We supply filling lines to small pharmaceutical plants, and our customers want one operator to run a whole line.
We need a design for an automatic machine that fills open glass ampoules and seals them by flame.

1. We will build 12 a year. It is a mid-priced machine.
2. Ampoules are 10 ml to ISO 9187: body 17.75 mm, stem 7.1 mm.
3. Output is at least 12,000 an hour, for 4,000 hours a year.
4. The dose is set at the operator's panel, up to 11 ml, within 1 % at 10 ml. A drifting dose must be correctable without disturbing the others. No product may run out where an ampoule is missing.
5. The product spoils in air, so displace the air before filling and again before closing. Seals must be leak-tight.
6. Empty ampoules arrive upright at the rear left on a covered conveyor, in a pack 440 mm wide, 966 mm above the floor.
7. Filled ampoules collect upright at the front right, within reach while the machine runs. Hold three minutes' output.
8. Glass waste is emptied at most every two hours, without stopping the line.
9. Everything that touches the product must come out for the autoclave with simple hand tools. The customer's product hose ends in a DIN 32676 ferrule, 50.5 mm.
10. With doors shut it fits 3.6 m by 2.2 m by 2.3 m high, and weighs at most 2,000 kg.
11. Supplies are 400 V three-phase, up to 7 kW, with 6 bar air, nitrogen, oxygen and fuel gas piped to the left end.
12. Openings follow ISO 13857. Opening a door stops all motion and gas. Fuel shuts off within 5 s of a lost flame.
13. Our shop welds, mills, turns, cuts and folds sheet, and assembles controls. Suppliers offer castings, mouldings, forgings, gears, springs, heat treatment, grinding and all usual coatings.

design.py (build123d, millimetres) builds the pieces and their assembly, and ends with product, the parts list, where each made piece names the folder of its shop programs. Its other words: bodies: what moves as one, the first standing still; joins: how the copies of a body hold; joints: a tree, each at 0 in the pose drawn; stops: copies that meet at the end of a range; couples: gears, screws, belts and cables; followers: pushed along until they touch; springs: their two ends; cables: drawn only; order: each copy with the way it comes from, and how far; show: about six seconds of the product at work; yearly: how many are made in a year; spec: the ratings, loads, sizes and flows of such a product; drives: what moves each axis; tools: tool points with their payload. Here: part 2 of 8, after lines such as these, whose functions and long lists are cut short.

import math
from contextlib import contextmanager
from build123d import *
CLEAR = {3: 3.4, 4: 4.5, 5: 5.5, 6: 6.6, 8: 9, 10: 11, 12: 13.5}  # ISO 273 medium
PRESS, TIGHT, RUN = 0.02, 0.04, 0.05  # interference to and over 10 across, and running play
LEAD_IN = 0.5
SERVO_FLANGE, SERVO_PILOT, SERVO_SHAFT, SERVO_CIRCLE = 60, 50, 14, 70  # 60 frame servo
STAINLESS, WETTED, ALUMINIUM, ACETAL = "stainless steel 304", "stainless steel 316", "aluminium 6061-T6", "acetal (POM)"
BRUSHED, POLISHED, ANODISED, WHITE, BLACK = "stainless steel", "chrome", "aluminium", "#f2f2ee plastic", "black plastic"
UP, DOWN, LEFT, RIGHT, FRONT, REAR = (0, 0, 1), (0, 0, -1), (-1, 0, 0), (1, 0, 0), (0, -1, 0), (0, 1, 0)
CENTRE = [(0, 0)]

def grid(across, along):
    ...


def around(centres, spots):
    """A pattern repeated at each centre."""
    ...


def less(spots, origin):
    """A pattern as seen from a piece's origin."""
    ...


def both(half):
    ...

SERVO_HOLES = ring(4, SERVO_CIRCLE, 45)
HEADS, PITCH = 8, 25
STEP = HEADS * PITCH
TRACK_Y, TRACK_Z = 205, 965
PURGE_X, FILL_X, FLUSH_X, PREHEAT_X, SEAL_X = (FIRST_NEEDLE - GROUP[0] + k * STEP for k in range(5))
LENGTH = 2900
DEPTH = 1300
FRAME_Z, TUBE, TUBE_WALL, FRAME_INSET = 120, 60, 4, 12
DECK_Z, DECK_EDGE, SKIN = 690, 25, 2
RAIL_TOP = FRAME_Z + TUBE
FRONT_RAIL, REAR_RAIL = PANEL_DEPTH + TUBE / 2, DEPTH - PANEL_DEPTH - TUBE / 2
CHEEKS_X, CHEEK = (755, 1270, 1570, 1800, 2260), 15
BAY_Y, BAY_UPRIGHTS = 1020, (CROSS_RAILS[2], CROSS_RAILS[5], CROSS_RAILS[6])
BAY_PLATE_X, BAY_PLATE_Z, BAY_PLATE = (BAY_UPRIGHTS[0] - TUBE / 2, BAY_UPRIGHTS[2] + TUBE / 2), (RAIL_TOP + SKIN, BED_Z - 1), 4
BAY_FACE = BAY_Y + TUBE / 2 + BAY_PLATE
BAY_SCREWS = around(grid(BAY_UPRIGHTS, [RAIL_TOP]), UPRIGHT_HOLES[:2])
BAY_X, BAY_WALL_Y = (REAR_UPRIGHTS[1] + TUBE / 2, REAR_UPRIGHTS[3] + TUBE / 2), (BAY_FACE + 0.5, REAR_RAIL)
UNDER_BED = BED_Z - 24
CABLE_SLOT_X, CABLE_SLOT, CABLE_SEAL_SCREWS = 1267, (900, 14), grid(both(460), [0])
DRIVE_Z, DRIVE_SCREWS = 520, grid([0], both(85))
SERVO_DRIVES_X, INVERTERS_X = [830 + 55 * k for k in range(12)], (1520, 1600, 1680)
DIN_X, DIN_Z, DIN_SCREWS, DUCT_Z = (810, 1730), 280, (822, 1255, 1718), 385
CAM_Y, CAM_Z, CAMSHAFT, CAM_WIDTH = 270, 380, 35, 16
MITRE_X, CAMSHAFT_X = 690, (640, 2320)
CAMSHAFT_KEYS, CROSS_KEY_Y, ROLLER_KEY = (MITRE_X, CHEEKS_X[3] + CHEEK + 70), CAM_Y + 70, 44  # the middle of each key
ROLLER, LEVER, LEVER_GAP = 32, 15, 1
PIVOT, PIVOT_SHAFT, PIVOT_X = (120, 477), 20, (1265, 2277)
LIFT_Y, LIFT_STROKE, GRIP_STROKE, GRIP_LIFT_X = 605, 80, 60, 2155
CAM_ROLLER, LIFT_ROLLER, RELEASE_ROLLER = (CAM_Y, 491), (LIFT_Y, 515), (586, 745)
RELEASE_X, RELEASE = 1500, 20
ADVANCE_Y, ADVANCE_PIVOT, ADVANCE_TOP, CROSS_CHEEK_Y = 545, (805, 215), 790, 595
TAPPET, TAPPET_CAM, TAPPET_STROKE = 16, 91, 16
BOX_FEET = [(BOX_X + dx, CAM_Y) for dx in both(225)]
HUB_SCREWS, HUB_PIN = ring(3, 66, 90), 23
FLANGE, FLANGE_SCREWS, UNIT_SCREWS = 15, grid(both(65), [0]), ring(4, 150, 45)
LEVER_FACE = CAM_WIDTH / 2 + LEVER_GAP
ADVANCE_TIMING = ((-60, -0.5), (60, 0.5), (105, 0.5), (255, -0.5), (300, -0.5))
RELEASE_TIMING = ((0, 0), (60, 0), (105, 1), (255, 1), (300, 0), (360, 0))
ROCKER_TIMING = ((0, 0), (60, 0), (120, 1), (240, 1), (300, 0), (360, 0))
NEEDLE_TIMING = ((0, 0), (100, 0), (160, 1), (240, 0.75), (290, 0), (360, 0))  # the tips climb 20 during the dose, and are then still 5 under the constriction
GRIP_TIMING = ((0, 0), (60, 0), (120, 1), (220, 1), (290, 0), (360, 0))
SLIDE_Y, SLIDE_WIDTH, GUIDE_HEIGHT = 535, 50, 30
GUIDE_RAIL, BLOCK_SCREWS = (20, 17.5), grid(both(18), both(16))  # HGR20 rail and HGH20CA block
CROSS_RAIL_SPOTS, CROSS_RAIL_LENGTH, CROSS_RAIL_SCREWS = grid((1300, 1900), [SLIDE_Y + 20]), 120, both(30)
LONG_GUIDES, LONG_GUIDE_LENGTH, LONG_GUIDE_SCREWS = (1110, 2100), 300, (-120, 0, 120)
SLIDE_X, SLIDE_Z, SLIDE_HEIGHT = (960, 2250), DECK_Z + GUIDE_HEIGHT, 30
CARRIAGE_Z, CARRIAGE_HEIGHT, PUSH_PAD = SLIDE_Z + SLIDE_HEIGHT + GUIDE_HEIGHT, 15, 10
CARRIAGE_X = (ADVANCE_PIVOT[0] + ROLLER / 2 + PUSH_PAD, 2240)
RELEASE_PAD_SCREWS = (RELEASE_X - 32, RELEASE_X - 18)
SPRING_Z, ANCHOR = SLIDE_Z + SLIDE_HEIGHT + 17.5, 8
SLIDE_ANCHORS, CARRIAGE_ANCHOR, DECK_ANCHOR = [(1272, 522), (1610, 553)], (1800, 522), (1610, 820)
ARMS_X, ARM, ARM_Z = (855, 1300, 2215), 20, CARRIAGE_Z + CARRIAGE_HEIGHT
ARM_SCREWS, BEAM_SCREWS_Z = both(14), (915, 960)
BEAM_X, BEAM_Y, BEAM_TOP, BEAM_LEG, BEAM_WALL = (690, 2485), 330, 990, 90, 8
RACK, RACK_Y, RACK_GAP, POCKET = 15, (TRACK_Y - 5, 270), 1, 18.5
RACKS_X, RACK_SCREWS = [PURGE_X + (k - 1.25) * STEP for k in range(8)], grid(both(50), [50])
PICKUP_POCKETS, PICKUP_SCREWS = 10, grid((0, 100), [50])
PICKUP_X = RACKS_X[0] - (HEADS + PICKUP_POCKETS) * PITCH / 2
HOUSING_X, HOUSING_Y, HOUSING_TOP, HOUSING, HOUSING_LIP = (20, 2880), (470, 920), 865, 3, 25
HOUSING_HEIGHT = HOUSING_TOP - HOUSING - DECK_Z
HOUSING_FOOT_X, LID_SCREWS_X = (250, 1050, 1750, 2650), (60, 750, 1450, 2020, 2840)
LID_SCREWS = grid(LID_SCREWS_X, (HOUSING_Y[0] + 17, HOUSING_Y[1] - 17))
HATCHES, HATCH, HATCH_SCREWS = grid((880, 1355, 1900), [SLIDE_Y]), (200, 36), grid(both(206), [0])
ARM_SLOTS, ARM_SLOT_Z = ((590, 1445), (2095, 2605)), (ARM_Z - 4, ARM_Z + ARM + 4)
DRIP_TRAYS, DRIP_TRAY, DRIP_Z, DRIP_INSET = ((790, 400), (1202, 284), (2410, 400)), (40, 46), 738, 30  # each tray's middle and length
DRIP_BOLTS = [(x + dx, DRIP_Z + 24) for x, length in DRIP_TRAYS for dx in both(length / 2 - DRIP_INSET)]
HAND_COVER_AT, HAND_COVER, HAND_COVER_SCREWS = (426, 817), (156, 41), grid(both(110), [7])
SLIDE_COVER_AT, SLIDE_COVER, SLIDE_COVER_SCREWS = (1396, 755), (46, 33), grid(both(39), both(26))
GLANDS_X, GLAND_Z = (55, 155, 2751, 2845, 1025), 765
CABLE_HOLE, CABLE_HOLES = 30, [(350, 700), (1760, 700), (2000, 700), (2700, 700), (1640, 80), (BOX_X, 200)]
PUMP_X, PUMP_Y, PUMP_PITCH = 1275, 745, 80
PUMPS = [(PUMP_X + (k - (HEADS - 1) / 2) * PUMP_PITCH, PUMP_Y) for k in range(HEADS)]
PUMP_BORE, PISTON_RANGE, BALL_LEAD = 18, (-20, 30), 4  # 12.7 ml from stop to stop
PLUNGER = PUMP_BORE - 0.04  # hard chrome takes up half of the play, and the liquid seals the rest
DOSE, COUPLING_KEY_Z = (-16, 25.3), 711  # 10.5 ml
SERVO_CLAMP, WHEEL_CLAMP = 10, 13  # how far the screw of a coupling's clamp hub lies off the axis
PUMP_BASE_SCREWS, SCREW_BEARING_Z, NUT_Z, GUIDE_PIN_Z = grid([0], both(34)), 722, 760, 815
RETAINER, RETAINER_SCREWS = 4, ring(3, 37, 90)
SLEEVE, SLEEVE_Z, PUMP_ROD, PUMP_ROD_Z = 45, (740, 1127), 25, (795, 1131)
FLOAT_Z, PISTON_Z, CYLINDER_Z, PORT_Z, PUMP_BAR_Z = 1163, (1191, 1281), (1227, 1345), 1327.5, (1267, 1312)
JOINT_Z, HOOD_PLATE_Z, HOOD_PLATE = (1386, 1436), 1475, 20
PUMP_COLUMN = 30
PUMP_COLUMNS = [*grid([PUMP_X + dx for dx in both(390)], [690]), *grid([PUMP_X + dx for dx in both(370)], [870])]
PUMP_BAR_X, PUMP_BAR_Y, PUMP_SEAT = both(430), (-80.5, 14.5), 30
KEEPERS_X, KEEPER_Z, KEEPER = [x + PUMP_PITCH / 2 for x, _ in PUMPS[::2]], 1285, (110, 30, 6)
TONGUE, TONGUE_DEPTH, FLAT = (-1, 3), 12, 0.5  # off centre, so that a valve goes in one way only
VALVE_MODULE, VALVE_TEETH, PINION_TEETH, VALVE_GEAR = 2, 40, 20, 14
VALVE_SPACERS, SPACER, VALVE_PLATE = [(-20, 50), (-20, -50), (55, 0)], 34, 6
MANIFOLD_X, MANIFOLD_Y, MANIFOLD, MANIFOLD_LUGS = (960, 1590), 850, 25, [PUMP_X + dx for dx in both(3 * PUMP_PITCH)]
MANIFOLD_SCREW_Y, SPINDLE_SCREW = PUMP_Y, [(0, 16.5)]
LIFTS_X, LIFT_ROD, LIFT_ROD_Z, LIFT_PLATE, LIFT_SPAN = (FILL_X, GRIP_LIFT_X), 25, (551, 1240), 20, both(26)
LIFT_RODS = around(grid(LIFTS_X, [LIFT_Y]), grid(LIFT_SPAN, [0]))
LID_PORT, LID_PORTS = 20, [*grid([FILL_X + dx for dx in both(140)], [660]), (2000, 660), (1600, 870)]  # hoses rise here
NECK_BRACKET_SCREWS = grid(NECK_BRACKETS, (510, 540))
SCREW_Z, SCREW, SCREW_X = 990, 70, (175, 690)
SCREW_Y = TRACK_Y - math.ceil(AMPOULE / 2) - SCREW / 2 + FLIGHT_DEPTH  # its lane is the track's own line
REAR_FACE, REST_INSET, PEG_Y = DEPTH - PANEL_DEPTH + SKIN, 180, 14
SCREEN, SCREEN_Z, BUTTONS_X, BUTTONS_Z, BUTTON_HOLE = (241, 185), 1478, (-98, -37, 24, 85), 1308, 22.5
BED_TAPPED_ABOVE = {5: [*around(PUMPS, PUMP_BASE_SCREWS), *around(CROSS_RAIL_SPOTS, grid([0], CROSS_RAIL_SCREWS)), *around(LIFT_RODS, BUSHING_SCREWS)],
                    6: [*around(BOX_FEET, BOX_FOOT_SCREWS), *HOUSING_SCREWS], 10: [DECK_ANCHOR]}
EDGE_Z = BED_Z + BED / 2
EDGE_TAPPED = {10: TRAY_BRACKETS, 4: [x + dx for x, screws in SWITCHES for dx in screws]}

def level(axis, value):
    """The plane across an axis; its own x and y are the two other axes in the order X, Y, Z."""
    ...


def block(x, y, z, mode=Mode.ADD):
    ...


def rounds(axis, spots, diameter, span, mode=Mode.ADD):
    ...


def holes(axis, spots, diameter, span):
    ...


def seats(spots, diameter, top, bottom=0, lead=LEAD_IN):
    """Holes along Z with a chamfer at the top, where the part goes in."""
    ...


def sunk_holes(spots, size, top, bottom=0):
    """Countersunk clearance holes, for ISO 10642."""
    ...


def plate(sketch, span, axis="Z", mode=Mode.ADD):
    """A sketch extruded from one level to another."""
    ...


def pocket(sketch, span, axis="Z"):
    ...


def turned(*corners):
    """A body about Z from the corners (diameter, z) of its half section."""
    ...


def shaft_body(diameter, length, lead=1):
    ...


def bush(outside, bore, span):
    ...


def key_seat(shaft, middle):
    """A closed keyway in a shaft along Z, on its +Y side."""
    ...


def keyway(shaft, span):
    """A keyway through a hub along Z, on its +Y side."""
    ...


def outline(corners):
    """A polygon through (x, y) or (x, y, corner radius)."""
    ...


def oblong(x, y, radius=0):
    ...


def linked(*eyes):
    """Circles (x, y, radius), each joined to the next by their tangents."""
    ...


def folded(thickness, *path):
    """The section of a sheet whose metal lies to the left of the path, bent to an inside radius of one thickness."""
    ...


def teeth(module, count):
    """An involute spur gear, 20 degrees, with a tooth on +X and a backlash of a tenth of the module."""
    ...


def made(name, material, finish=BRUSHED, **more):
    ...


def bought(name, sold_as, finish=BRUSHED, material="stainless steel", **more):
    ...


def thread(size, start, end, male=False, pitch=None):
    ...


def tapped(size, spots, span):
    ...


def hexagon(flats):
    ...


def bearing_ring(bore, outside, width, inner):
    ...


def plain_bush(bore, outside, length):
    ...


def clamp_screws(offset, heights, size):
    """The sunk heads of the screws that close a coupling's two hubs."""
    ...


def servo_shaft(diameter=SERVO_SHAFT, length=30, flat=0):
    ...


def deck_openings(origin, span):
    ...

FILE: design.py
@made("Deck skin", STAINLESS, POLISHED)
def make_deck_skin():
    """The top of a pan over the bed; its face is z = 0."""
    with BuildPart() as part:
        block((0, LENGTH), (0, DEPTH), (-SKIN, 0))  # the rim is welded on, not bent
        deck_openings((0, 0), (-SKIN, 0))
        holes("Z", CABLE_HOLES, CABLE_HOLE + 1.5, (-SKIN, 0))  # the grommets' barbs pass
        for size, spots in BED_TAPPED_ABOVE.items():
            holes("Z", spots, CLEAR[size], (-SKIN, 0))
    return part.part


def deck_rim(length, screws={}):
    with BuildPart() as part:
        block((0, length), (-DECK_EDGE, -SKIN), (-SKIN, 0))
        for size, xs in screws.items():
            holes("Z", grid(xs, [EDGE_Z - DECK_Z]), CLEAR[size], (-SKIN, 0))
    return part.part


@made("Front rim", STAINLESS, POLISHED)
def make_front_rim():
    return deck_rim(LENGTH, EDGE_TAPPED)


@made("Rear rim", STAINLESS, POLISHED)
def make_rear_rim():
    return deck_rim(LENGTH)


@made("End rim", STAINLESS, POLISHED)
def make_end_rim():
    return deck_rim(DEPTH - 2 * SKIN)


# ----- Electrical bay
@made("Mounting plate", "galvanised steel DX51D", "zinc steel")
def make_mounting_plate():
    origin, through = (BAY_PLATE_X[0], BAY_PLATE_Z[0]), (0, BAY_PLATE)
    with BuildPart() as part:
        plate(oblong((0, BAY_PLATE_X[1] - origin[0]), (0, BAY_PLATE_Z[1] - origin[1]), 5), through)
        holes("Z", less(BAY_SCREWS, origin), CLEAR[4], through)
        pocket(linked(*less([(CABLE_SLOT_X + dx, UNDER_BED, CABLE_SLOT[1] / 2 + 2) for dx in both(CABLE_SLOT[0] / 2 - 5)], origin)), through)
        holes("Z", less(around([(CABLE_SLOT_X, UNDER_BED)], CABLE_SEAL_SCREWS), origin), 4, through)
        holes("Z", less([*around(grid((*SERVO_DRIVES_X, *INVERTERS_X), [DRIVE_Z]), DRIVE_SCREWS), *grid(DIN_SCREWS, (DIN_Z, DUCT_Z))], origin), 4, through)
    return part.part


@made("Bay floor", STAINLESS)
def make_bay_floor():
    with BuildPart() as part:
        block((SKIN, BAY_X[1] - BAY_X[0]), (0, REAR_RAIL - BAY_Y - TUBE), (0, SKIN))
    return part.part


@made("Bay wall", STAINLESS)
def make_bay_wall():
    with BuildPart() as part:
        block((0, BAY_WALL_Y[1] - BAY_WALL_Y[0]), (0, BAY_PLATE_Z[1] - RAIL_TOP), (0, SKIN))
    return part.part


@bought("Cable seal", "cable entry strip with foam lips, 900 long", BLACK, "PA6 V0", grams=150)
def make_cable_seal():
    length, gap = CABLE_SLOT
    with BuildPart() as part:
        plate(oblong(both(length / 2 + 18), both(17), 3), (0, 4))
        block(both(length / 2), both(gap / 2), (0, 4), Mode.SUBTRACT)
        holes("Z", CABLE_SEAL_SCREWS, CLEAR[4], (0, 4))
    return part.part


@bought("Earth stud", "earth stud M5 with toothed washer, lug for 6 mm2 and two nuts", "brass", "brass", grams=8, threads=[thread(5, (0, 0, 0), (0, 0, -5.4), True)])
def make_earth_stud():
    with BuildPart() as part:
        turned((0, -5.4), (4, -5.4), (5, -5), (5, 0), (12, 0), (12, 3), (5, 3), (5, 18), (0, 18))
        plate(hexagon(8), (3, 11))
    return part.part


def book_drive(width, depth):
    """A drive with its heat sink on z = 0 and its keyed sockets in front."""
    with BuildPart() as part:
        block(both(width / 2), both(92), (0, 3))
        block(both(width / 2), both(78), (3, depth))
        for y in (-60, -20, 20):
            block(both(9), (y, y + 30), (depth, depth + 8))
        holes("Z", DRIVE_SCREWS, CLEAR[4], (0, 3))
    return part.part


@bought("Servo drive", "servo drive 230 V 400 W, 2.8 A, 8.4 A peak, with safe torque off and brake output", "dark grey plastic", "PC-ABS V0", grams=900)
def make_servo_drive():
    return book_drive(45, 130)


@bought("Inverter", "inverter 0.75 kW 2.3 A with safe torque off and brake relay", "grey plastic", "PC-ABS V0", grams=1100)
def make_inverter():
    return book_drive(70, 130)


@bought("DIN rail", "top-hat rail EN 60715 35 x 7.5", "zinc steel", "steel")
def make_din_rail():
    with BuildPart() as part:
        plate(outline([(-17.5, 7.5), (-17.5, 6.5), (-13.5, 6.5), (-13.5, 0), (13.5, 0), (13.5, 6.5), (17.5, 6.5), (17.5, 7.5), (12.5, 7.5), (12.5, 1), (-12.5, 1), (-12.5, 7.5)]), (0, DIN_X[1] - DIN_X[0]), "X")
        holes("Z", [(x - DIN_X[0], 0) for x in DIN_SCREWS], CLEAR[4], (0, 1))
    return part.part


@bought("Wiring duct", "slotted wiring duct 40 x 60", "grey plastic", "PVC")
def make_wiring_duct():
    with BuildPart() as part:
        plate(outline([(-20, 60), (-20, 0), (20, 0), (20, 60), (18, 60), (18, 2), (-18, 2), (-18, 60)]), (0, DIN_X[1] - DIN_X[0]), "X")
        holes("Z", [(x - DIN_X[0], 0) for x in DIN_SCREWS], CLEAR[4], (0, 2))
    return part.part


def rail_device(width, height, depth):
    """Its foot clips over the top-hat rail, whose base is z = 0."""
    with BuildPart() as part:
        plate(outline([(-height / 2, 4), (-17, 4), (-17, 6.5), (-17.5, 6.5), (-17.5, 7.5), (17.5, 7.5), (17.5, 6.5), (17, 6.5), (17, 4), (height / 2, 4),
                       (height / 2, depth - 18), (22.5, depth - 18), (22.5, depth), (-22.5, depth), (-22.5, depth - 18), (-height / 2, depth - 18)]), both(width / 2), "X")
    return part.part


@bought("Isolator", "main switch-disconnector 400 V 25 A, 3 pole, lockable", "grey plastic", "PA6 V0", grams=250)
def make_isolator():
    return rail_device(54, 80, 75)


@bought("Isolator handle", "door-coupling handle for a switch-disconnector, red, for three padlocks, with shaft, for a 22.5 hole", "#c8202c plastic", "PA6 V0", grams=160)
def make_isolator_handle():
    with BuildPart() as part:
        turned((0, -9), (21, -9), (BUTTON_HOLE + 0.8, -SKIN), (22, -SKIN), (22, 0), (64, 0), (64, 14), (0, 14))
        plate(oblong(both(7), both(30), 5), (14, 34))
        block(both(3), both(3), (BAY_FACE + 75 - REAR_FACE, -9))
    return part.part


@bought("Breaker", "circuit breaker 400 V C16, 3 pole", WHITE, "PA6 V0", grams=350)
def make_breaker():
    return rail_device(54, 85, 75)


@bought("Contactor", "contactor 400 V 25 A, coil 24 V, with mirror contact", "grey plastic", "PA6 V0", grams=450)
def make_contactor():
    return rail_device(45, 85, 100)


@bought("Power supply", "power supply 230 V to 24 V 10 A, 240 W", ANODISED, "aluminium", grams=900)
def make_power_supply():
    return rail_device(60, 125, 120)


@bought("Controller", "PLC 24 V with 16-axis motion bus, 32 inputs and 32 outputs", "dark grey plastic", "PC-ABS V0", grams=900)
def make_controller():
    return rail_device(200, 100, 90)


@bought("Safety relay", "two-channel safety relay 24 V, 3 contacts 6 A", "#e8c21a plastic", "PA6 V0", grams=200)
def make_safety_relay():
    return rail_device(23, 100, 115)


@bought("Terminals", "terminal strip, 24 ways 4 mm2 with earth terminals", "grey plastic", "PA6 V0", grams=300)
def make_terminals():
    return rail_device(150, 60, 50)


@bought("Burner control", "automatic burner control EN 298, 24 V, for two burners, with spark ignition and ionisation inputs", "dark grey plastic", "PA6 V0", grams=300)
def make_burner_control():
    return rail_device(45, 90, 100)


RAIL_DEVICES = {"Isolator": [865], "Breaker": [925, 985], "Contactor": [1045, 1095], "Power supply": [1160], "Safety relay": [1220], "Controller": [1380], "Terminals": [1600], "Burner control": [1702]}


# ----- Main drive
def share(timing, angle):
    angle = (angle - timing[0][0]) % 360 + timing[0][0]
    (a0, s0), (a1, s1) = next(pair for pair in zip(timing, timing[1:]) if angle <= pair[1][0])
    return s0 + (s1 - s0) * (1 - math.cos(math.pi * (angle - a0) / (a1 - a0))) / 2


def swing(arm, along, travel):
    """Degrees that a lever turns to move the end of its arm so far along x (0) or y (1)."""
    turn = math.asin if along else math.acos
    return math.degrees(turn((arm[along] + travel) / math.hypot(*arm)) - turn(arm[along] / math.hypot(*arm)))


LIFT_ARM, RELEASE_ARM, CAM_ARM = less([LIFT_ROLLER, RELEASE_ROLLER, CAM_ROLLER], PIVOT)
ADVANCE_ARM, ADVANCE_CAM_ARM = (0, ADVANCE_TOP - ADVANCE_PIVOT[1]), (0, CAM_Z - ADVANCE_PIVOT[1])


def cam(contact):
    """A disc whose rim is arcs through the point of contact at every five degrees."""
    rim = [contact(angle) for angle in range(0, 360, 5)]
    with BuildPart() as part:
        with BuildSketch():
            with BuildLine():
                for k in range(0, len(rim), 2):
                    ThreePointArc(rim[k], rim[k + 1], rim[(k + 2) % len(rim)])
            make_face()
        extrude(amount=CAM_WIDTH)
        holes("Z", CENTRE, 45, (0, CAM_WIDTH))
        holes("Z", HUB_SCREWS, CLEAR[6], (0, CAM_WIDTH))
    return part.part


def roller_cam(pivot, arm, turn):
    centre = lambda angle: (Vector(*pivot) + Vector(*arm).rotate(Axis.Z, turn(angle))).rotate(Axis.Z, -angle)
    return cam(lambda angle: centre(angle) + (centre(angle + 0.01) - centre(angle - 0.01)).normalized().rotate(Axis.Z, -90) * (ROLLER / 2))


def lift_cam(timing, stroke):
    return roller_cam((PIVOT[0] - CAM_Y, PIVOT[1] - CAM_Z), CAM_ARM, lambda angle: swing(LIFT_ARM, 1, -stroke * share(timing, angle)))


CAM_STEEL = "case-hardening steel 16MnCr5"


@made("Needle cam", CAM_STEEL, "blackened steel")
def make_needle_cam():
    return lift_cam(NEEDLE_TIMING, LIFT_STROKE)


@made("Gripper cam", CAM_STEEL, "blackened steel")
def make_gripper_cam():
    return lift_cam(GRIP_TIMING, GRIP_STROKE)


@made("Release cam", CAM_STEEL, "blackened steel")
def make_release_cam():
    return roller_cam((PIVOT[0] - CAM_Y, PIVOT[1] - CAM_Z), CAM_ARM, lambda angle: swing(RELEASE_ARM, 0, RELEASE * share(RELEASE_TIMING, angle)))


@made("Advance cam", CAM_STEEL, "blackened steel")
def make_advance_cam():
    return roller_cam((ADVANCE_PIVOT[0] - MITRE_X, ADVANCE_PIVOT[1] - CAM_Z), ADVANCE_CAM_ARM, lambda angle: swing(ADVANCE_ARM, 0, STEP * share(ADVANCE_TIMING, angle)))


@made("Rocker cam", CAM_STEEL, "blackened steel")
def make_rocker_cam():
    """For a flat-footed tappet."""
    height = lambda angle: TAPPET_CAM - TAPPET_STROKE * share(ROCKER_TIMING, angle)
    return cam(lambda angle: Vector((height(angle + 0.01) - height(angle - 0.01)) / math.radians(0.02), height(angle)).rotate(Axis.Z, -angle))


@made("Cam hub", "steel C45", "blackened steel")
def make_cam_hub():
    """The cam lies against z = 0, on the spigot below it."""
    with BuildPart() as part:
        turned((CAMSHAFT + 1, -15), (44, -15), (45 - RUN, -14.5), (45 - RUN, 0), (80, 0), (80, 10), (56, 10), (56, 35), (54, 36), (CAMSHAFT + 1, 36), (CAMSHAFT, 35.5), (CAMSHAFT, -14.5))
        holes("Z", HUB_SCREWS, 6, (0, 10))
        holes("Y", [(0, HUB_PIN)], 8, both(30))
    return part.part


# Each cam: its piece, its middle along the camshaft, and the side on which its hub stands
CAMS = (("Needle cam", FILL_X, 1), ("Release cam", RELEASE_X, 1), ("Rocker cam", BOX_FEET[0][0], 1), ("Rocker cam", BOX_FEET[1][0], -1), ("Gripper cam", GRIP_LIFT_X, 1))
CROSS_SHAFT_Y = (CAM_Y + 35, 655)


@made("Camshaft", "steel C45", "steel")
def make_camshaft():
    with BuildPart() as part:
        shaft_body(CAMSHAFT, CAMSHAFT_X[1] - CAMSHAFT_X[0], LEAD_IN)
        holes("Y", [(0, x + side * (CAM_WIDTH / 2 + HUB_PIN) - CAMSHAFT_X[0]) for _, x, side in CAMS], 8, both(CAMSHAFT))
        for x in CAMSHAFT_KEYS:
            key_seat(CAMSHAFT, x - CAMSHAFT_X[0])
    return part.part


@made("Cross shaft", "steel C45", "steel")
def make_cross_shaft():
    with BuildPart() as part:
        shaft_body(CAMSHAFT, CROSS_SHAFT_Y[1] - CROSS_SHAFT_Y[0])
        holes("Y", [(0, ADVANCE_Y + CAM_WIDTH / 2 + HUB_PIN - CROSS_SHAFT_Y[0])], 8, both(CAMSHAFT))
        key_seat(CAMSHAFT, CROSS_KEY_Y - CROSS_SHAFT_Y[0])
    return part.part


def shaft_slot(top):
    return linked((0, 0, 20), (0, top, 20))


@made("Cheek", STAINLESS)
def make_cheek():
    """The camshaft drops into the slot about the origin."""
    foot, pivot = RAIL_TOP - CAM_Z, (PIVOT[0] - CAM_Y, PIVOT[1] - CAM_Z)
    with BuildPart() as part:
        plate(outline([(-180, foot), (100, foot), (100, 75, 15), (-100, 75, 10), (-120, 127, 15), (-180, 127, 15)]), (0, CHEEK))
        pocket(shaft_slot(80), (0, CHEEK))
        pocket(oblong((-140, 60), (foot + 35, -95), 20), (0, CHEEK))
        holes("Z", [pivot], PIVOT_SHAFT + 0.2, (0, CHEEK))
        holes("Y", [(pivot[0], CHEEK / 2)], 6, (pivot[1], 127))
        holes("Z", FLANGE_SCREWS, 14, (0, CHEEK))
        holes("Z", UNIT_SCREWS, 10, (0, CHEEK))
    return part.part


@made("Cross cheek", STAINLESS)
def make_cross_cheek():
    foot = RAIL_TOP - CAM_Z
    with BuildPart() as part:
        plate(outline([(-160, foot), (145, foot), (145, -120, 20), (95, 40, 15), (-95, 40, 15), (-160, -120, 20)]), (0, CHEEK))
        pocket(shaft_slot(50), (0, CHEEK))
        pocket(oblong((-90, 60), (foot + 35, -80), 20), (0, CHEEK))
        holes("Z", FLANGE_SCREWS, 14, (0, CHEEK))
        holes("Z", less([ADVANCE_PIVOT], (MITRE_X, CAM_Z)), 12, (0, CHEEK))
    return part.part


def lever(eyes, rollers):
    with BuildPart() as part:
        plate(linked(*eyes), (0, LEVER))
        seats(CENTRE, 25, LEVER)
        holes("Z", rollers, 12, (0, LEVER))
    return part.part


@made("Lift lever", "structural steel S355", "zinc steel")
def make_lift_lever():
    return lever([(0, 0, 24), (*CAM_ARM, 25), (LIFT_ARM[0] - 45, LIFT_ARM[1] - 22, 16), (*LIFT_ARM, 14)], [CAM_ARM, LIFT_ARM])


@made("Release lever", "structural steel S355", "zinc steel")
def make_release_lever():
    return lever([(0, 0, 24), (*CAM_ARM, 25), (RELEASE_ARM[0], 130, 22), (*RELEASE_ARM, 14)], [CAM_ARM, RELEASE_ARM])


@made("Advance lever", "structural steel S355", "zinc steel")
def make_advance_lever():
    return lever([(0, 0, 24), (*ADVANCE_CAM_ARM, 28), (-25, ADVANCE_ARM[1] - 45, 17), (*ADVANCE_ARM, 14)], [ADVANCE_CAM_ARM, ADVANCE_ARM])


@made("Pivot shaft", "hardened shaft steel", "steel")
def make_pivot_shaft():
    with BuildPart() as part:
        shaft_body(PIVOT_SHAFT, PIVOT_X[1] - PIVOT_X[0])
    return part.part


LEVER_BUSH = 30
STUD_SHOULDER = CROSS_CHEEK_Y - (ADVANCE_Y + LEVER_FACE + (LEVER + LEVER_BUSH) / 2) - 0.2


@made("Pivot stud", "alloy steel 42CrMo4", "steel", threads=[thread(12, (0, 0, -3), (0, 0, -CHEEK), True)])
def make_pivot_stud():
    with BuildPart() as part:
        turned((0, -CHEEK), (10, -CHEEK), (12, 1 - CHEEK), (12, -3), (9.4, -3), (9.4, 0), (32, 0), (32, STUD_SHOULDER), (PIVOT_SHAFT, STUD_SHOULDER), (PIVOT_SHAFT, 66), (PIVOT_SHAFT - 2, 67), (0, 67))
        holes("Y", [(0, 9)], 6, both(16))  # for a tommy bar
    return part.part


@bought("Lever bush", "sintered bronze bush ISO 2795 20 x 25 x 30", "bronze", "bronze")
def make_lever_bush():
    return plain_bush(PIVOT_SHAFT, 25, LEVER_BUSH)


@bought("Cam follower", "stud cam follower KR 32 PP, sealed", "steel", "steel", grams=105, threads=[thread(12, (0, 0, -LEVER), (0, 0, -25), True, 1.5)])
def make_cam_follower():
    with BuildPart() as part:
        turned((0, -25), (11, -25), (12, -24.5), (12, 0), (24, 0), (24, LEVER_GAP), (ROLLER, LEVER_GAP), (ROLLER, 14.5), (ROLLER - 1, 15), (0, 15))
        pocket(hexagon(6), (11, 15))
    return part.part


FLANGE_BEARING = "self-aligning flange bearing UCFL207 with clamp collar"


@bought("Flange bearing housing", FLANGE_BEARING, "#35608c paint", "cast iron", grams=750)
def make_flange_bearing_housing():
    with BuildPart() as part:
        plate(linked((*FLANGE_SCREWS[0], 15), (0, 0, 45), (*FLANGE_SCREWS[1], 15)), (0, FLANGE))
        rounds("Z", CENTRE, 84, (FLANGE, 33))
        holes("Z", CENTRE, 47.1, (0, 33))
        holes("Z", FLANGE_SCREWS, 16, (0, FLANGE))
    return part.part


@bought("Flange bearing insert", FLANGE_BEARING, "steel", "steel")
def make_flange_bearing_insert():
    with BuildPart() as part:
        bush(47, CAMSHAFT, (2, 44))
    return part.part


GEARMOTOR = "worm gearbox size 75, 30:1, hollow shaft 35 with keyway and clamp ring, torque limiter and brake motor 400 V 0.75 kW 1400 rpm"


def finned_motor(axis, spot, diameter, span):
    """Frame, end shield and fan cowl of an IEC motor."""
    way = math.copysign(1, span[1] - span[0])
    rounds(axis, [spot], diameter - 16, span)
    rounds(axis, [spot], diameter, (span[0], span[0] + 12 * way))
    rounds(axis, [spot], diameter, (span[1] - 70 * way, span[1]))
    for k in range(4):
        rounds(axis, [spot], diameter - 4, (span[0] + (30 + 28 * k) * way, span[0] + (38 + 28 * k) * way))


@bought("Main gearmotor case", GEARMOTOR, "#35608c paint", "aluminium", grams=19000)
def make_main_gearmotor_case():
    with BuildPart() as part:
        turned((60.1, 0), (180, 0), (180, 12), (128, 12), (128, 135), (90, 145), (60.1, 145))
        block((-42, 110), (-115, -40), (55, 125))
        finned_motor("X", (-75, 95), 156, (110, 410))
        block((160, 250), (-12, 50), (55, 135))  # terminal box
        holes("Z", UNIT_SCREWS[:3], CLEAR[10], (0, 12))
    return part.part


@bought("Main gearmotor sleeve", GEARMOTOR, "steel", "steel", grams=2500)
def make_main_gearmotor_sleeve():
    with BuildPart() as part:
        turned((CAMSHAFT, 2), (60, 2), (60, 146), (80, 146), (80, 170), (CAMSHAFT, 170))  # ends in the clamp ring
        keyway(CAMSHAFT, (2, 170))
    return part.part


MITRE = "mitre gearbox 1:1, hollow shafts 35 with keyways, the output with a clamp ring"
MITRE_OFFSET = CHEEKS_X[0] - MITRE_X


@bought("Mitre case", MITRE, "#35608c paint", "cast iron", grams=7000)
def make_mitre_case():
    """Its flange lies on z = 0, and the cross shaft leaves along -X."""
    with BuildPart() as part:
        turned((0, 135), (128, 135), (128, 12), (180, 12), (180, 0), (0, 0))
        rounds("X", [(0, MITRE_OFFSET)], 84, (-100, -40))
        holes("Z", CENTRE, 60.1, (1.9, 125))
        holes("Z", CENTRE, 46, (0, 2))  # the bearing's cover keeps the hollow shaft in
        holes("X", [(0, MITRE_OFFSET)], 60.1, (-100, -40))
        block(both(42), both(42), (MITRE_OFFSET - 42, MITRE_OFFSET + 42), Mode.SUBTRACT)
        holes("Z", UNIT_SCREWS, CLEAR[10], (0, 12))
    return part.part


@bought("Mitre input", MITRE, "steel", "steel", grams=1800)
def make_mitre_input():
    with BuildPart() as part:
        turned((CAMSHAFT, 2), (60, 2), (60, MITRE_OFFSET - 40), (79.6, MITRE_OFFSET - 40), (60, MITRE_OFFSET - 30.2), (60, 124.9), (CAMSHAFT, 124.9))
        keyway(CAMSHAFT, (2, 125))
    return part.part


@bought("Mitre output", MITRE, "steel", "steel", grams=1500)
def make_mitre_output():
    with BuildPart() as part:
        half = [(-30.2, CAMSHAFT / 2), (-30.2, 30), (-40, 39.8), (-40, 30), (-101, 30), (-101, 40), (-125, 40), (-125, CAMSHAFT / 2)]
        revolve(level("Z", MITRE_OFFSET) * outline(half), Axis((0, 0, MITRE_OFFSET), RIGHT))
        with Locations(Pos(0, 0, MITRE_OFFSET) * Rot(0, -90, 0)):
            keyway(CAMSHAFT, (30, 125))
    return part.part


ENCODER = "absolute hollow-shaft encoder 24 V, bore 35, with clamp ring and torque arm"


@bought("Encoder case", ENCODER, BLACK, "aluminium", grams=500)
def make_encoder_case():
    with BuildPart() as part:
        plate(linked((0, 0, 45), (*UNIT_SCREWS[2], 12)), (0, 4))
        rounds("Z", CENTRE, 86, (4, 38))
        holes("Z", CENTRE, 45.1, (0, 38))
        holes("Z", UNIT_SCREWS[2:3], CLEAR[10], (0, 4))
    return part.part


@bought("Encoder hub", ENCODER, "steel", "steel", grams=200)
def make_encoder_hub():
    with BuildPart() as part:
        bush(45, CAMSHAFT, (2, 48))
    return part.part


# ----- Walking beam
PROFILE_RAIL = "profile rail HGR20, cut to length, with block HGH20CA and end stops"


def guide_rail(length, screws):
    with BuildPart() as part:
        block(both(length / 2), both(GUIDE_RAIL[0] / 2), (0, GUIDE_RAIL[1]))
        holes("Z", grid(screws, [0]), 6, (0, GUIDE_RAIL[1]))
        holes("Z", grid(screws, [0]), 9.5, (9, GUIDE_RAIL[1]))
    return part.part


@bought("Guide block", PROFILE_RAIL, "steel", "steel", grams=300, threads=tapped(5, BLOCK_SCREWS, (GUIDE_HEIGHT, GUIDE_HEIGHT - 6)))
def make_guide_block():
    with BuildPart() as part:
        block(both(38.5), both(22), (4.6, GUIDE_HEIGHT))
        block(both(38.5), both(GUIDE_RAIL[0] / 2 + RUN), (0, GUIDE_RAIL[1] + RUN), Mode.SUBTRACT)
        holes("Z", BLOCK_SCREWS, 5, (GUIDE_HEIGHT - 6, GUIDE_HEIGHT))
    return part.part


@bought("Cross guide rail", PROFILE_RAIL, "steel", "steel", grams=265)
def make_cross_guide_rail():
    return guide_rail(CROSS_RAIL_LENGTH, CROSS_RAIL_SCREWS)


@bought("Long guide rail", PROFILE_RAIL, "steel", "steel", grams=660)
def make_long_guide_rail():
    return guide_rail(LONG_GUIDE_LENGTH, LONG_GUIDE_SCREWS)


CROSS_BLOCK_SCREWS = around([(x, SLIDE_Y) for x, _ in CROSS_RAIL_SPOTS], [(b, a) for a, b in BLOCK_SCREWS])
LONG_BLOCK_SCREWS = around(grid(LONG_GUIDES, [SLIDE_Y]), BLOCK_SCREWS)
LONG_RAIL_SCREWS = around(grid(LONG_GUIDES, [SLIDE_Y]), grid(LONG_GUIDE_SCREWS, [0]))
ARM_FOOT_SCREWS = around(grid(ARMS_X, [SLIDE_Y]), grid([0], ARM_SCREWS))


@made("Cross slide", ALUMINIUM, ANODISED)
def make_cross_slide():
    origin, height = (SLIDE_X[0], SLIDE_Y), (0, SLIDE_HEIGHT)
    with BuildPart() as part:
        block((0, SLIDE_X[1] - SLIDE_X[0]), both(SLIDE_WIDTH / 2), height)
        holes("Z", less(CROSS_BLOCK_SCREWS, origin), CLEAR[5], height)
        holes("Z", less(LONG_RAIL_SCREWS, origin), 5, height)
        holes("Z", less(SLIDE_ANCHORS, origin), 6, height)
        holes("Y", [(x - SLIDE_X[0], SLIDE_HEIGHT / 2) for x in RELEASE_PAD_SCREWS], 6, (5, SLIDE_WIDTH / 2))
    return part.part


@made("Release pad", STAINLESS)
def make_release_pad():
    with BuildPart() as part:
        plate(oblong((-42, 8), (-40, 30), 3), (0, PUSH_PAD))
        holes("Z", [(x - RELEASE_X, 0) for x in RELEASE_PAD_SCREWS], CLEAR[6], (0, PUSH_PAD))
    return part.part

@made("Carriage", STAINLESS)
def make_carriage():
    origin, height = (CARRIAGE_X[0], SLIDE_Y), (0, CARRIAGE_HEIGHT)
    with BuildPart() as part:
        block((0, CARRIAGE_X[1] - CARRIAGE_X[0]), both(SLIDE_WIDTH / 2), height)
        holes("Z", less(LONG_BLOCK_SCREWS, origin), CLEAR[5], height)
        holes("Z", less([*ARM_FOOT_SCREWS, CARRIAGE_ANCHOR], origin), 6, height)
    return part.part


@made("Advance pad", STAINLESS)
def make_advance_pad():
    with BuildPart() as part:
        plate(oblong(both(SLIDE_WIDTH / 2), both(18), 3), (0, PUSH_PAD))
    return part.part


def spring_anchor(height, waist, size, neck):
    """A post with a waist for the spring's hook, and a cross hole to tighten it by."""
    post, end = 2 * size, -size - 4
    with BuildPart() as part:
        turned((0, end), (size - 1, end), (size, end + 0.5), (size, -2), (neck, -2), (neck, 0), (post, 0), (post, height - waist), (ANCHOR, height - waist), (ANCHOR, height + 4), (12, height + 4), (12, height + 7), (0, height + 7))
        holes("Y", [(0, 5.5)], 3.5, both(size))
    return part.part


@made("Short anchor", STAINLESS, threads=[thread(6, (0, 0, -2), (0, 0, -10), True)])
def make_short_anchor():
    return spring_anchor(15, 4, 6, 4.4)


@made("Tall anchor", STAINLESS, threads=[thread(10, (0, 0, -2), (0, 0, -14), True)])
def make_tall_anchor():
    return spring_anchor(SPRING_Z - DECK_Z, 12, 10, 7.7)


# At 30 cycles a minute the beam needs 50 N at the end of its advance, and its spring gives 89 there and 24 at the start (700 and 190 MPa in the hooks);
# the cross slide needs 47 N, and gets 175
ADVANCE_OUTSIDE, SPRING_OUTSIDE, SPRING_WIRE, HOOK = 24, 22, 2.5, 6
ADVANCE_SPRING, RELEASE_SPRING = CARRIAGE_ANCHOR[0] - SLIDE_ANCHORS[0][0] - 2 * HOOK, DECK_ANCHOR[1] - SLIDE_ANCHORS[1][1] - 2 * HOOK


@made("Advance spring", "spring steel", "zinc steel")
def make_advance_spring():
    with BuildPart() as part:
        bush(ADVANCE_OUTSIDE, ADVANCE_OUTSIDE - 2 * SPRING_WIRE, (0, ADVANCE_SPRING))
    return part.part


@made("Release spring", "spring steel", "zinc steel")
def make_release_spring():
    with BuildPart() as part:
        bush(SPRING_OUTSIDE, SPRING_OUTSIDE - 2 * SPRING_WIRE, (0, RELEASE_SPRING))
    return part.part


@made("Beam arm", ALUMINIUM, ANODISED)
def make_beam_arm():
    """The origin is the middle of one long edge of its seat on the carriage."""
    nose, top = BEAM_Y - SLIDE_Y, BEAM_TOP - 15 - ARM_Z
    with BuildPart() as part:
        plate(outline([(25, 0), (25, ARM), (nose + 30, ARM, 15), (nose + 22, top, 8), (nose, top), (nose, 0, 10)]), (0, ARM))
        holes("Y", grid(ARM_SCREWS, [ARM / 2]), CLEAR[6], (0, ARM))
        holes("X", [(z - ARM_Z, ARM / 2) for z in BEAM_SCREWS_Z], 6, (nose, nose + 20))
    return part.part


BEAM_RACK_SCREWS = [*around([(PICKUP_X, TRACK_Y)], PICKUP_SCREWS), *around(grid(RACKS_X, [TRACK_Y]), RACK_SCREWS)]


@made("Beam", "aluminium 6063-T6", ANODISED)
def make_beam():
    """An angle along X, with its heel on the origin."""
    with BuildPart() as part:
        plate(outline([(0, 0), (-BEAM_LEG, 0), (-BEAM_LEG, -BEAM_WALL), (-BEAM_WALL, -BEAM_WALL), (-BEAM_WALL, -BEAM_LEG), (0, -BEAM_LEG)]), (0, BEAM_X[1] - BEAM_X[0]), "X")
        holes("Y", less(grid(ARMS_X, BEAM_SCREWS_Z), (BEAM_X[0], BEAM_TOP)), CLEAR[6], (-BEAM_WALL, 0))
        holes("Z", less(BEAM_RACK_SCREWS, (BEAM_X[0], BEAM_Y)), 5, (-BEAM_WALL, 0))
    return part.part


def rack(count, front, flare, screws):
    """The pockets' flared mouths find ampoules that stand out of place by the flare."""
    half, (wider, deep) = count * PITCH / 2, flare
    pockets, mouth = [((k + 0.5) * PITCH - half, 0) for k in range(count)], [(POCKET / 2 - 1, front + deep + 1), (POCKET / 2 + wider, front)]
    with BuildPart() as part:
        block(both(half - RACK_GAP / 2), (front, RACK_Y[1] - TRACK_Y), (0, RACK))
        holes("Z", pockets, POCKET, (0, RACK))
        for spot in pockets:
            pocket(outline(around([spot], [*mouth, *((-x, y) for x, y in mouth[::-1])])), (0, RACK))
        holes("Z", screws, CLEAR[5], (0, RACK))
    return part.part


@made("Rack", "PTFE", WHITE)
def make_rack():
    """One step long: 40 K warmer, it grows 0.9 more than the beam, and 0.4 between its screws."""
    return rack(HEADS, RACK_Y[0] - TRACK_Y, (1.75, 6), RACK_SCREWS)


@made("Pickup rack", ACETAL, WHITE)
def make_pickup_rack():
    """It closes on the ampoules in the screw's last eight flights, and its fingers stop short of the crests."""
    return rack(PICKUP_POCKETS, SCREW_Y + SCREW / 2 + 0.5 - TRACK_Y, (1, 2), PICKUP_SCREWS)


# ----- Rear housing
def housing_wall(slots):
    """A channel along X whose outer face is y = 0."""
    x0, height = HOUSING_X[0], HOUSING_HEIGHT
    with BuildPart() as part:
        plate(folded(HOUSING, (HOUSING_LIP, height), (0, height), (0, 0), (HOUSING_LIP, 0)), (HOUSING, HOUSING_X[1] - x0 - HOUSING), "X")
        holes("Z", [(x - x0, 17) for x in HOUSING_FOOT_X], CLEAR[6], (0, HOUSING))
        holes("Z", [(x - x0, 17) for x in HOUSING_FOOT_X], 9, (height - HOUSING, height))  # for the driver
        holes("Z", [(x - x0, 17) for x in LID_SCREWS_X], CLEAR[5], (height - HOUSING, height))
        if slots:
            for xs in ARM_SLOTS:
                pocket(oblong([x - x0 for x in xs], [z - DECK_Z for z in ARM_SLOT_Z], 4), (0, HOUSING), "Y")
            holes("Y", less([*DRIP_BOLTS, *around([HAND_COVER_AT], HAND_COVER_SCREWS)], (x0, DECK_Z)), CLEAR[5], (0, HOUSING))
            holes("Y", less(around([SLIDE_COVER_AT], SLIDE_COVER_SCREWS), (x0, DECK_Z)), 3, (0, HOUSING))
            for x, z, across, up in less([(*HAND_COVER_AT, 85, 30), (*SLIDE_COVER_AT, 30, 20)], (x0, DECK_Z)):  # hand holes under the covers
                pocket(oblong((x - across, x + across), (z - up, z + up), 8), (0, HOUSING), "Y")
            holes("Y", less(grid(GLANDS_X, [GLAND_Z]), (x0, DECK_Z)), 25.5, (0, HOUSING))
        else:
            holes("Y", [(x + SERVO_CLAMP - x0, COUPLING_KEY_Z - DECK_Z) for x, _ in PUMPS], 9, (0, HOUSING))  # for the couplings' key
    return part.part


@made("Housing front", STAINLESS)
def make_housing_front():
    return housing_wall(True)


@made("Housing rear", STAINLESS)
def make_housing_rear():
    return mirror(housing_wall(False), Plane.XZ)


@made("Housing end", STAINLESS)
def make_housing_end():
    with BuildPart() as part:
        block((0, HOUSING_Y[1] - HOUSING_Y[0]), (0, HOUSING_HEIGHT), (0, HOUSING))
    return part.part


@made("Housing lid", STAINLESS, POLISHED)
def make_housing_lid():
    origin, through = (HOUSING_X[0], HOUSING_Y[0]), (0, HOUSING)
    with BuildPart() as part:
        plate(oblong((0, HOUSING_X[1] - origin[0]), (0, HOUSING_Y[1] - origin[1]), 2), through)
        for diameter, spots in ((CLEAR[5], LID_SCREWS), (SLEEVE + 1, PUMPS), (PUMP_COLUMN + 1, PUMP_COLUMNS), (LIFT_ROD + 2, LIFT_RODS), (CLEAR[6], NECK_BRACKET_SCREWS), (LID_PORT, LID_PORTS)):
            holes("Z", less(spots, origin), diameter, through)
        for x, y in less(HATCHES, origin):
            pocket(oblong((x - HATCH[0], x + HATCH[0]), (y - HATCH[1], y + HATCH[1]), 10), through)
        holes("Z", less(around(HATCHES, HATCH_SCREWS), origin), 3, through)
    return part.part


@made("Hatch", STAINLESS, POLISHED)
def make_hatch():
    """Under the three lie the slides, their springs and the levers' rollers."""
    with BuildPart() as part:
        plate(oblong(both(HATCH[0] + 12), both(HATCH[1] + 6), 6), (0, SKIN))
        holes("Z", HATCH_SCREWS, CLEAR[3], (0, SKIN))
    return part.part


def drip_tray(length):
    """A gutter under the arms' slot; its back is y = 0."""
    depth, height = DRIP_TRAY
    with BuildPart() as part:
        plate(folded(1.5, (-depth, 12), (-depth, 0), (0, 0), (0, height)), both(length / 2), "X")
        holes("Y", grid(both(length / 2 - DRIP_INSET), [DRIP_BOLTS[0][1] - DRIP_Z]), CLEAR[5], (-1.5, 0))
    return part.part


@made("Drip tray", STAINLESS, "blackened steel")
def make_drip_tray():
    return drip_tray(DRIP_TRAYS[0][1])


@made("Short drip tray", STAINLESS, "blackened steel")
def make_short_drip_tray():
    return drip_tray(DRIP_TRAYS[1][1])


def cover(halves, screws, size):
    with BuildPart() as part:
        plate(oblong(*map(both, halves), 3), (0, SKIN))
        holes("Z", screws, CLEAR[size], (0, SKIN))
    return part.part


@made("Hand cover", STAINLESS)
def make_hand_cover():
    return cover(HAND_COVER, HAND_COVER_SCREWS, 5)


@made("Slide cover", STAINLESS, POLISHED)
def make_slide_cover():
    return cover(SLIDE_COVER, SLIDE_COVER_SCREWS, 3)


@bought("Gland", "hygienic snap-in cable gland for a 25 hole", WHITE, "PA6", grams=20)
def make_gland():
    with BuildPart() as part:
        turned((10, -8), (24.5, -8), (26.3, -HOUSING), (25, -HOUSING), (25, 0), (42, 0), (42, 6), (30, 16), (10, 16))
    return part.part


# ----- Pump drives
BALL_SCREW = "ball screw 12 x 4 with cylindrical nut, thread nose M20 x 1"
THRUST = "double-row angular contact ball bearing 3200, sealed"


@made("Pump drive housing", ALUMINIUM, ANODISED)
def make_pump_drive_housing():
    seat, socket, ledge = SCREW_BEARING_Z - DECK_Z, SLEEVE_Z[0] - DECK_Z, SLEEVE_Z[0] - DECK_Z - RETAINER
    with BuildPart() as part:
        turned((36, -6), (SERVO_PILOT - 1, -6), (SERVO_PILOT + 0.1, -5.5), (SERVO_PILOT + 0.1, 0), (78, 0), (78, 10), (58, 10), (58, 79), (56, 80), (SLEEVE + 1, 80), (SLEEVE, 79.5), (SLEEVE, ledge), (31, ledge), (30, ledge - 0.5), (30, seat), (24, seat), (24, seat - 4), (36, seat - 4))
        holes("Z", PUMP_BASE_SCREWS, CLEAR[5], (0, 10))
        holes("Z", RETAINER_SCREWS, 3, (ledge - 10, ledge))
        holes("Y", [(0, socket + 18)], 6, (-30, -20))
        holes("Y", [(SERVO_CLAMP, COUPLING_KEY_Z - DECK_Z)], 7, (0, 30))  # for the key, in line with the coupling's screw
    return part.part


@made("Bearing retainer", STAINLESS)
def make_bearing_retainer():
    with BuildPart() as part:
        bush(SLEEVE - 0.6, 25, (0, RETAINER))
        sunk_holes(RETAINER_SCREWS, 3, RETAINER)
    return part.part


@bought("Thrust bearing inner", THRUST, "steel", "steel", grams=15)
def make_thrust_bearing_inner():
    return bearing_ring(10, 30, 14, True)


@bought("Thrust bearing outer", THRUST, "steel", "steel", grams=35)
def make_thrust_bearing_outer():
    return bearing_ring(10, 30, 14, False)


@bought("Ball screw", BALL_SCREW, "steel", "steel", grams=130)
def make_ball_screw():
    with BuildPart() as part:
        turned((0, -22), (9, -22), (10, -21.5), (10, 14), (12, 14), (12, 137), (10, 138), (0, 138))
    return part.part


@bought("Ball nut", BALL_SCREW, "steel", "steel", grams=100, threads=[thread(20, (0, 0, PUMP_ROD_Z[0] - SCREW_BEARING_Z), (0, 0, PUMP_ROD_Z[0] - SCREW_BEARING_Z + 9), True, 1)])
def make_ball_nut():
    bottom, top = NUT_Z - SCREW_BEARING_Z, PUMP_ROD_Z[0] - SCREW_BEARING_Z
    with BuildPart() as part:
        turned((12.1, bottom), (24, bottom), (24, top), (20, top), (20, top + 9), (12.1, top + 9))
    return part.part


@bought("Servo coupling", "bellows coupling 14 to 10, 4 N m, with clamp hubs", ANODISED, "aluminium", grams=55)
def make_servo_coupling():
    with BuildPart() as part:
        turned((SERVO_SHAFT, 0), (32, 0), (32, 12), (28, 12), (28, 22), (32, 22), (32, 34), (16, 34), (16, 39), (10, 39), (10, 16), (SERVO_SHAFT, 16))
        clamp_screws(SERVO_CLAMP, (6, 28), 3)
    return part.part


@made("Pump rod", WETTED, POLISHED, threads=[thread(20, (0, 0, 0), (0, 0, 12), pitch=1), thread(10, (0, 0, PUMP_ROD_Z[1] - PUMP_ROD_Z[0]), (0, 0, PUMP_ROD_Z[1] - PUMP_ROD_Z[0] - 18))])
def make_pump_rod():
    length = PUMP_ROD_Z[1] - PUMP_ROD_Z[0]
    with BuildPart() as part:
        shaft_body(PUMP_ROD, length, LEAD_IN)
        holes("Z", CENTRE, 20, (0, 14))
        holes("Z", CENTRE, 14, (0, 90))
        holes("Z", CENTRE, 10, (length - 20, length))
        holes("Y", [(0, GUIDE_PIN_Z - PUMP_ROD_Z[0])], 5, (0, PUMP_ROD))
    return part.part


@bought("Guide pin", "shoulder screw 8 x 12, M5", "steel", "steel", threads=[thread(5, (0, 0, 0), (0, 0, -5), True)])
def make_guide_pin():
    with BuildPart() as part:
        turned((0, -5), (5, -5), (5, 0), (8, 0), (8, 12), (0, 12))
        pocket(hexagon(4), (8, 12))
    return part.part


# ----- Pumps
@made("Pump sleeve", STAINLESS, POLISHED)
def make_pump_sleeve():
    """The slot keeps the rod from turning, and its ends stop the stroke."""
    pin = GUIDE_PIN_Z - SLEEVE_Z[0]
    with BuildPart() as part:
        bush(SLEEVE, SLEEVE - 6, (0, SLEEVE_Z[1] - SLEEVE_Z[0]))
        pocket(linked((0, pin + PISTON_RANGE[0], 4.1), (0, pin + PISTON_RANGE[1], 4.1)), (10, SLEEVE), "Y")
        holes("Y", [(0, SLEEVE_Z[1] - SLEEVE_Z[0] - 15)], 3, (10, SLEEVE))
    return part.part


@made("Sleeve bush", ACETAL, BLACK)
def make_sleeve_bush():
    with BuildPart() as part:
        turned((PUMP_ROD + 0.2, -30), (SLEEVE - 7, -30), (SLEEVE - 5.92, -28), (SLEEVE - 5.92, 0), (SLEEVE, 0), (SLEEVE, 4), (33, 4), (33, -1), (PUMP_ROD + 0.2, -1))  # a wiper in its top keeps drips out of the drive
    return part.part


@made("Piston spacer", ACETAL, WHITE)
def make_piston_spacer():
    with BuildPart() as part:
        bush(PUMP_ROD, 10.5, (0, FLOAT_Z - PUMP_ROD_Z[1]))
    return part.part


FLOAT = PISTON_Z[0] - FLOAT_Z


@bought("Floating coupling", "quick-release floating coupling M10, T-slot type, 0.5 of side play, 316L", POLISHED, WETTED, grams=85,
        threads=[*tapped(10, CENTRE, (0, 16)), thread(10, (0, 0, FLOAT), (0, 0, FLOAT + 12), True)])
def make_floating_coupling():  # its button leaves the slot to the rear, with the pump; both are drawn as one
    with BuildPart() as part:
        turned((10, 0), (23, 0), (24, 0.5), (24, FLOAT - 4), (12, FLOAT - 4), (12, FLOAT - 3), (18, FLOAT - 3), (18, FLOAT), (10, FLOAT), (10, FLOAT + 11.5), (9, FLOAT + 12), (0, FLOAT + 12), (0, 16), (10, 16))
    return part.part


@made("Piston", WETTED, POLISHED, threads=tapped(10, CENTRE, (0, 15)))
def make_piston():
    with BuildPart() as part:
        shaft_body(PLUNGER, PISTON_Z[1] - PISTON_Z[0], LEAD_IN)
        holes("Z", CENTRE, 10, (0, 18))
    return part.part


@made("Pump cylinder", WETTED, POLISHED)
def make_pump_cylinder():
    """Its waist lies in a slot of the bar, with the upper shoulder at z = 0; the outlet faces the front and the inlet the rear."""
    (bottom, top), waist = (z - PUMP_BAR_Z[1] for z in CYLINDER_Z), PUMP_BAR_Z[0] - PUMP_BAR_Z[1] - RUN
    with BuildPart() as part:
        turned((PUMP_BORE + 1, bottom), (34, bottom), (36, bottom + 1), (36, waist), (PUMP_SEAT - RUN, waist), (PUMP_SEAT - RUN, 0), (36, 0), (36, top - 1), (34, top), (PUMP_BORE + 1, top), (PUMP_BORE, top - 0.5), (PUMP_BORE, bottom + 0.5))
        for span in ((-20, 0), (0, 20)):
            holes("Y", [(0, PORT_Z - PUMP_BAR_Z[1])], 5, span)
    return part.part


@made("Pump valve", WETTED, POLISHED)
def make_pump_valve():
    """One passage joins the chamber to the inlet or, half a turn on, to the outlet."""
    head, port, plug = CYLINDER_Z[1] - PUMP_BAR_Z[1] + 0.1, PORT_Z - PUMP_BAR_Z[1], PLUNGER
    with BuildPart() as part:
        turned((0, 0), (plug - 1, 0), (plug, 0.5), (plug, head), (30, head), (30, 68), (20, 74), (10, 74), (10, 85), (9, 86), (0, 86))
        for side in ((-5, TONGUE[0]), (TONGUE[1], 5)):
            block(side, both(5), (86 - TONGUE_DEPTH, 86), Mode.SUBTRACT)
        holes("Z", CENTRE, 5, (0, port + 3.5))
        holes("Y", [(0, port)], 4, (0, PUMP_BORE))
    return part.part


@bought("Universal joint", "double universal joint 22 x 50, clamp hubs, one bored 10 and one slotted 4", POLISHED, grams=90)
def make_universal_joint():
    """With the valve at its inlet the slot runs from front to rear, and lets the valve out sideways."""
    with BuildPart() as part:
        turned((0, 0), (22, 0), (22, 13), (15, 16), (15, 20), (19, 22), (19, 28), (15, 30), (15, 34), (22, 37), (22, 50), (10, 50), (10, 38), (0, 38))
        block(TONGUE, both(11), (0, TONGUE_DEPTH), Mode.SUBTRACT)
    return part.part


@made("Valve spindle", STAINLESS, POLISHED)
def make_valve_spindle():
    with BuildPart() as part:
        shaft_body(10, 99, LEAD_IN)
        block((5 - FLAT, 5), both(5), (86, 99), Mode.SUBTRACT)
    return part.part


@made("Spindle bearing", ACETAL, BLACK)
def make_spindle_bearing():
    drop = JOINT_Z[1] + 0.2 - HOOD_PLATE_Z
    with BuildPart() as part:
        turned((10.2, drop), (38, drop), (40, drop + 1), (40, 0), (25.08, 0), (25.08, HOOD_PLATE - 1), (24, HOOD_PLATE + 1), (10.2, HOOD_PLATE + 1))
        holes("Z", SPINDLE_SCREW, 3, (-14, 0))
    return part.part


def hub_gear(count, bore, hub):
    with BuildPart() as part:
        plate(teeth(VALVE_MODULE, count), (0, VALVE_GEAR))
        rounds("Z", CENTRE, hub, (VALVE_GEAR, VALVE_GEAR + 13))
        holes("Z", CENTRE, bore, (0, VALVE_GEAR + 13))
        holes("X", [(0, VALVE_GEAR + 6.5)], 6, (0, hub))
    return part.part


@made("Valve gear", "stainless steel 303")
def make_valve_gear():
    return hub_gear(VALVE_TEETH, 10, 26)


@made("Valve pinion", "stainless steel 303")
def make_valve_pinion():
    return hub_gear(PINION_TEETH, SERVO_SHAFT, 30)


ANGLE_SERVO = "servo motor 230 V 200 W with multi-turn absolute encoder and right-angle gearbox 10:1, 60 frame, shaft with a flat"


@bought("Angle servo case", ANGLE_SERVO, BLACK, "aluminium", grams=2100)
def make_angle_servo_case():
    with BuildPart() as part:
        plate(oblong(both(SERVO_FLANGE / 2), both(SERVO_FLANGE / 2), 4), (-8, 0))
        rounds("Z", CENTRE, 56, (-76, 0))
        rounds("Z", CENTRE, SERVO_PILOT, (0, 3))
        block((-45, 0), both(17), (-68, -24))
        block((-175, -45), both(30), (-76, -16))
        holes("Z", SERVO_HOLES, CLEAR[5], (-8, 0))
        holes("Z", CENTRE, SERVO_SHAFT + 0.1, (-20, 3))
    return part.part


@bought("Angle servo shaft", ANGLE_SERVO, material="steel")
def make_angle_servo_shaft():
    return servo_shaft(length=36, flat=FLAT)


@made("Valve motor plate", ALUMINIUM, ANODISED)
def make_valve_motor_plate():
    with BuildPart() as part:
        plate(outline([(-36, -62, 8), (-5, -62, 8), (68, -20, 8), (68, 20, 8), (-5, 62, 8), (-36, 62, 8)]), (0, VALVE_PLATE))
        seats(CENTRE, SERVO_PILOT + 0.2, VALVE_PLATE)
        holes("Z", SERVO_HOLES, 5, (0, VALVE_PLATE))
        sunk_holes(VALVE_SPACERS, 5, VALVE_PLATE)
    return part.part


@made("Spacer", STAINLESS)
def make_spacer():
    with BuildPart() as part:
        bush(12, CLEAR[6], (0, SPACER))
    return part.part


def column(diameter, length, foot=None):
    """A polished post, tapped M10 at both ends."""
    base = [(foot, 0), (foot, 10), (diameter, 24)] if foot else [(diameter - 2, 0), (diameter, 1)]
    with BuildPart() as part:
        turned((0, 0), *base, (diameter, length - 1), (diameter - 2, length), (0, length))
        for span in ((0, 28), (length - 28, length)):
            holes("Z", CENTRE, 10, span)
    return part.part


@made("Pump column", STAINLESS, POLISHED)
def make_pump_column():
    return column(PUMP_COLUMN, HOOD_PLATE_Z - DECK_Z)


PUMP_BAR = PUMP_BAR_Z[1] - PUMP_BAR_Z[0]


@made("Pump bar", ALUMINIUM, "#bcc8cc paint")
def make_pump_bar():
    origin, columns = (PUMP_X, PUMP_Y), less(PUMP_COLUMNS[:2], (PUMP_X, PUMP_Y))
    with BuildPart() as part:
        block(PUMP_BAR_X, PUMP_BAR_Y, (0, PUMP_BAR))
        seats(columns, PUMP_COLUMN, PUMP_BAR)
        for x, y in less(PUMPS, origin):  # open to the rear: each pump comes out whole, for the autoclave
            pocket(linked((x, y, PUMP_SEAT / 2), (x, y + PUMP_SEAT, PUMP_SEAT / 2)), (0, PUMP_BAR))
        holes("Y", less(grid(KEEPERS_X, [KEEPER_Z]), (PUMP_X, PUMP_BAR_Z[0])), 6, (PUMP_BAR_Y[1] - 18, PUMP_BAR_Y[1]))
        for (x, y), end in zip(columns, PUMP_BAR_X):
            holes("X", [(y, PUMP_BAR / 2)], 8, (x, end))
        holes("Z", less(grid(MANIFOLD_LUGS, [MANIFOLD_SCREW_Y]), origin), 6, (PUMP_BAR - 18, PUMP_BAR))
    return part.part


@made("Pump keeper", STAINLESS)
def make_pump_keeper():
    """One knurled nut draws it against two cylinders."""
    length, width, thick = KEEPER
    with BuildPart() as part:
        plate(oblong(both(length / 2), both(width / 2), 5), (0, thick))
        holes("Z", CENTRE, CLEAR[6], (0, thick))
    return part.part


@made("Manifold tube", WETTED, POLISHED)
def make_manifold_tube():
    with BuildPart() as part:
        rounds("X", CENTRE, MANIFOLD, (0, MANIFOLD_X[1] - MANIFOLD_X[0]))
        holes("X", CENTRE, MANIFOLD - 6, (0, MANIFOLD_X[1] - MANIFOLD_X[0]))
        holes("Y", [(x - MANIFOLD_X[0], 0) for x, _ in PUMPS], 5, (-MANIFOLD, 0))
    return part.part


@bought("Manifold ferrule", "weld ferrule DIN 32676, 50.5, 316L", POLISHED, WETTED)
def make_manifold_ferrule():
    with BuildPart() as part:
        turned((MANIFOLD - 6, 0), (MANIFOLD, 0), (MANIFOLD, 14), (50.5, 18.5), (50.5, 21.5), (MANIFOLD - 6, 21.5))
    return part.part


@made("Manifold plug", WETTED, POLISHED)
def make_manifold_plug():
    with BuildPart() as part:
        rounds("Z", CENTRE, MANIFOLD, (0, 3))
    return part.part


@made("Manifold lug", WETTED, POLISHED)
def make_manifold_lug():
    with BuildPart() as part:
        plate(oblong(both(12), (-10, MANIFOLD_Y - MANIFOLD_SCREW_Y + 10), 5), (0, 3))
        holes("Z", CENTRE, CLEAR[6], (0, 3))
    return part.part
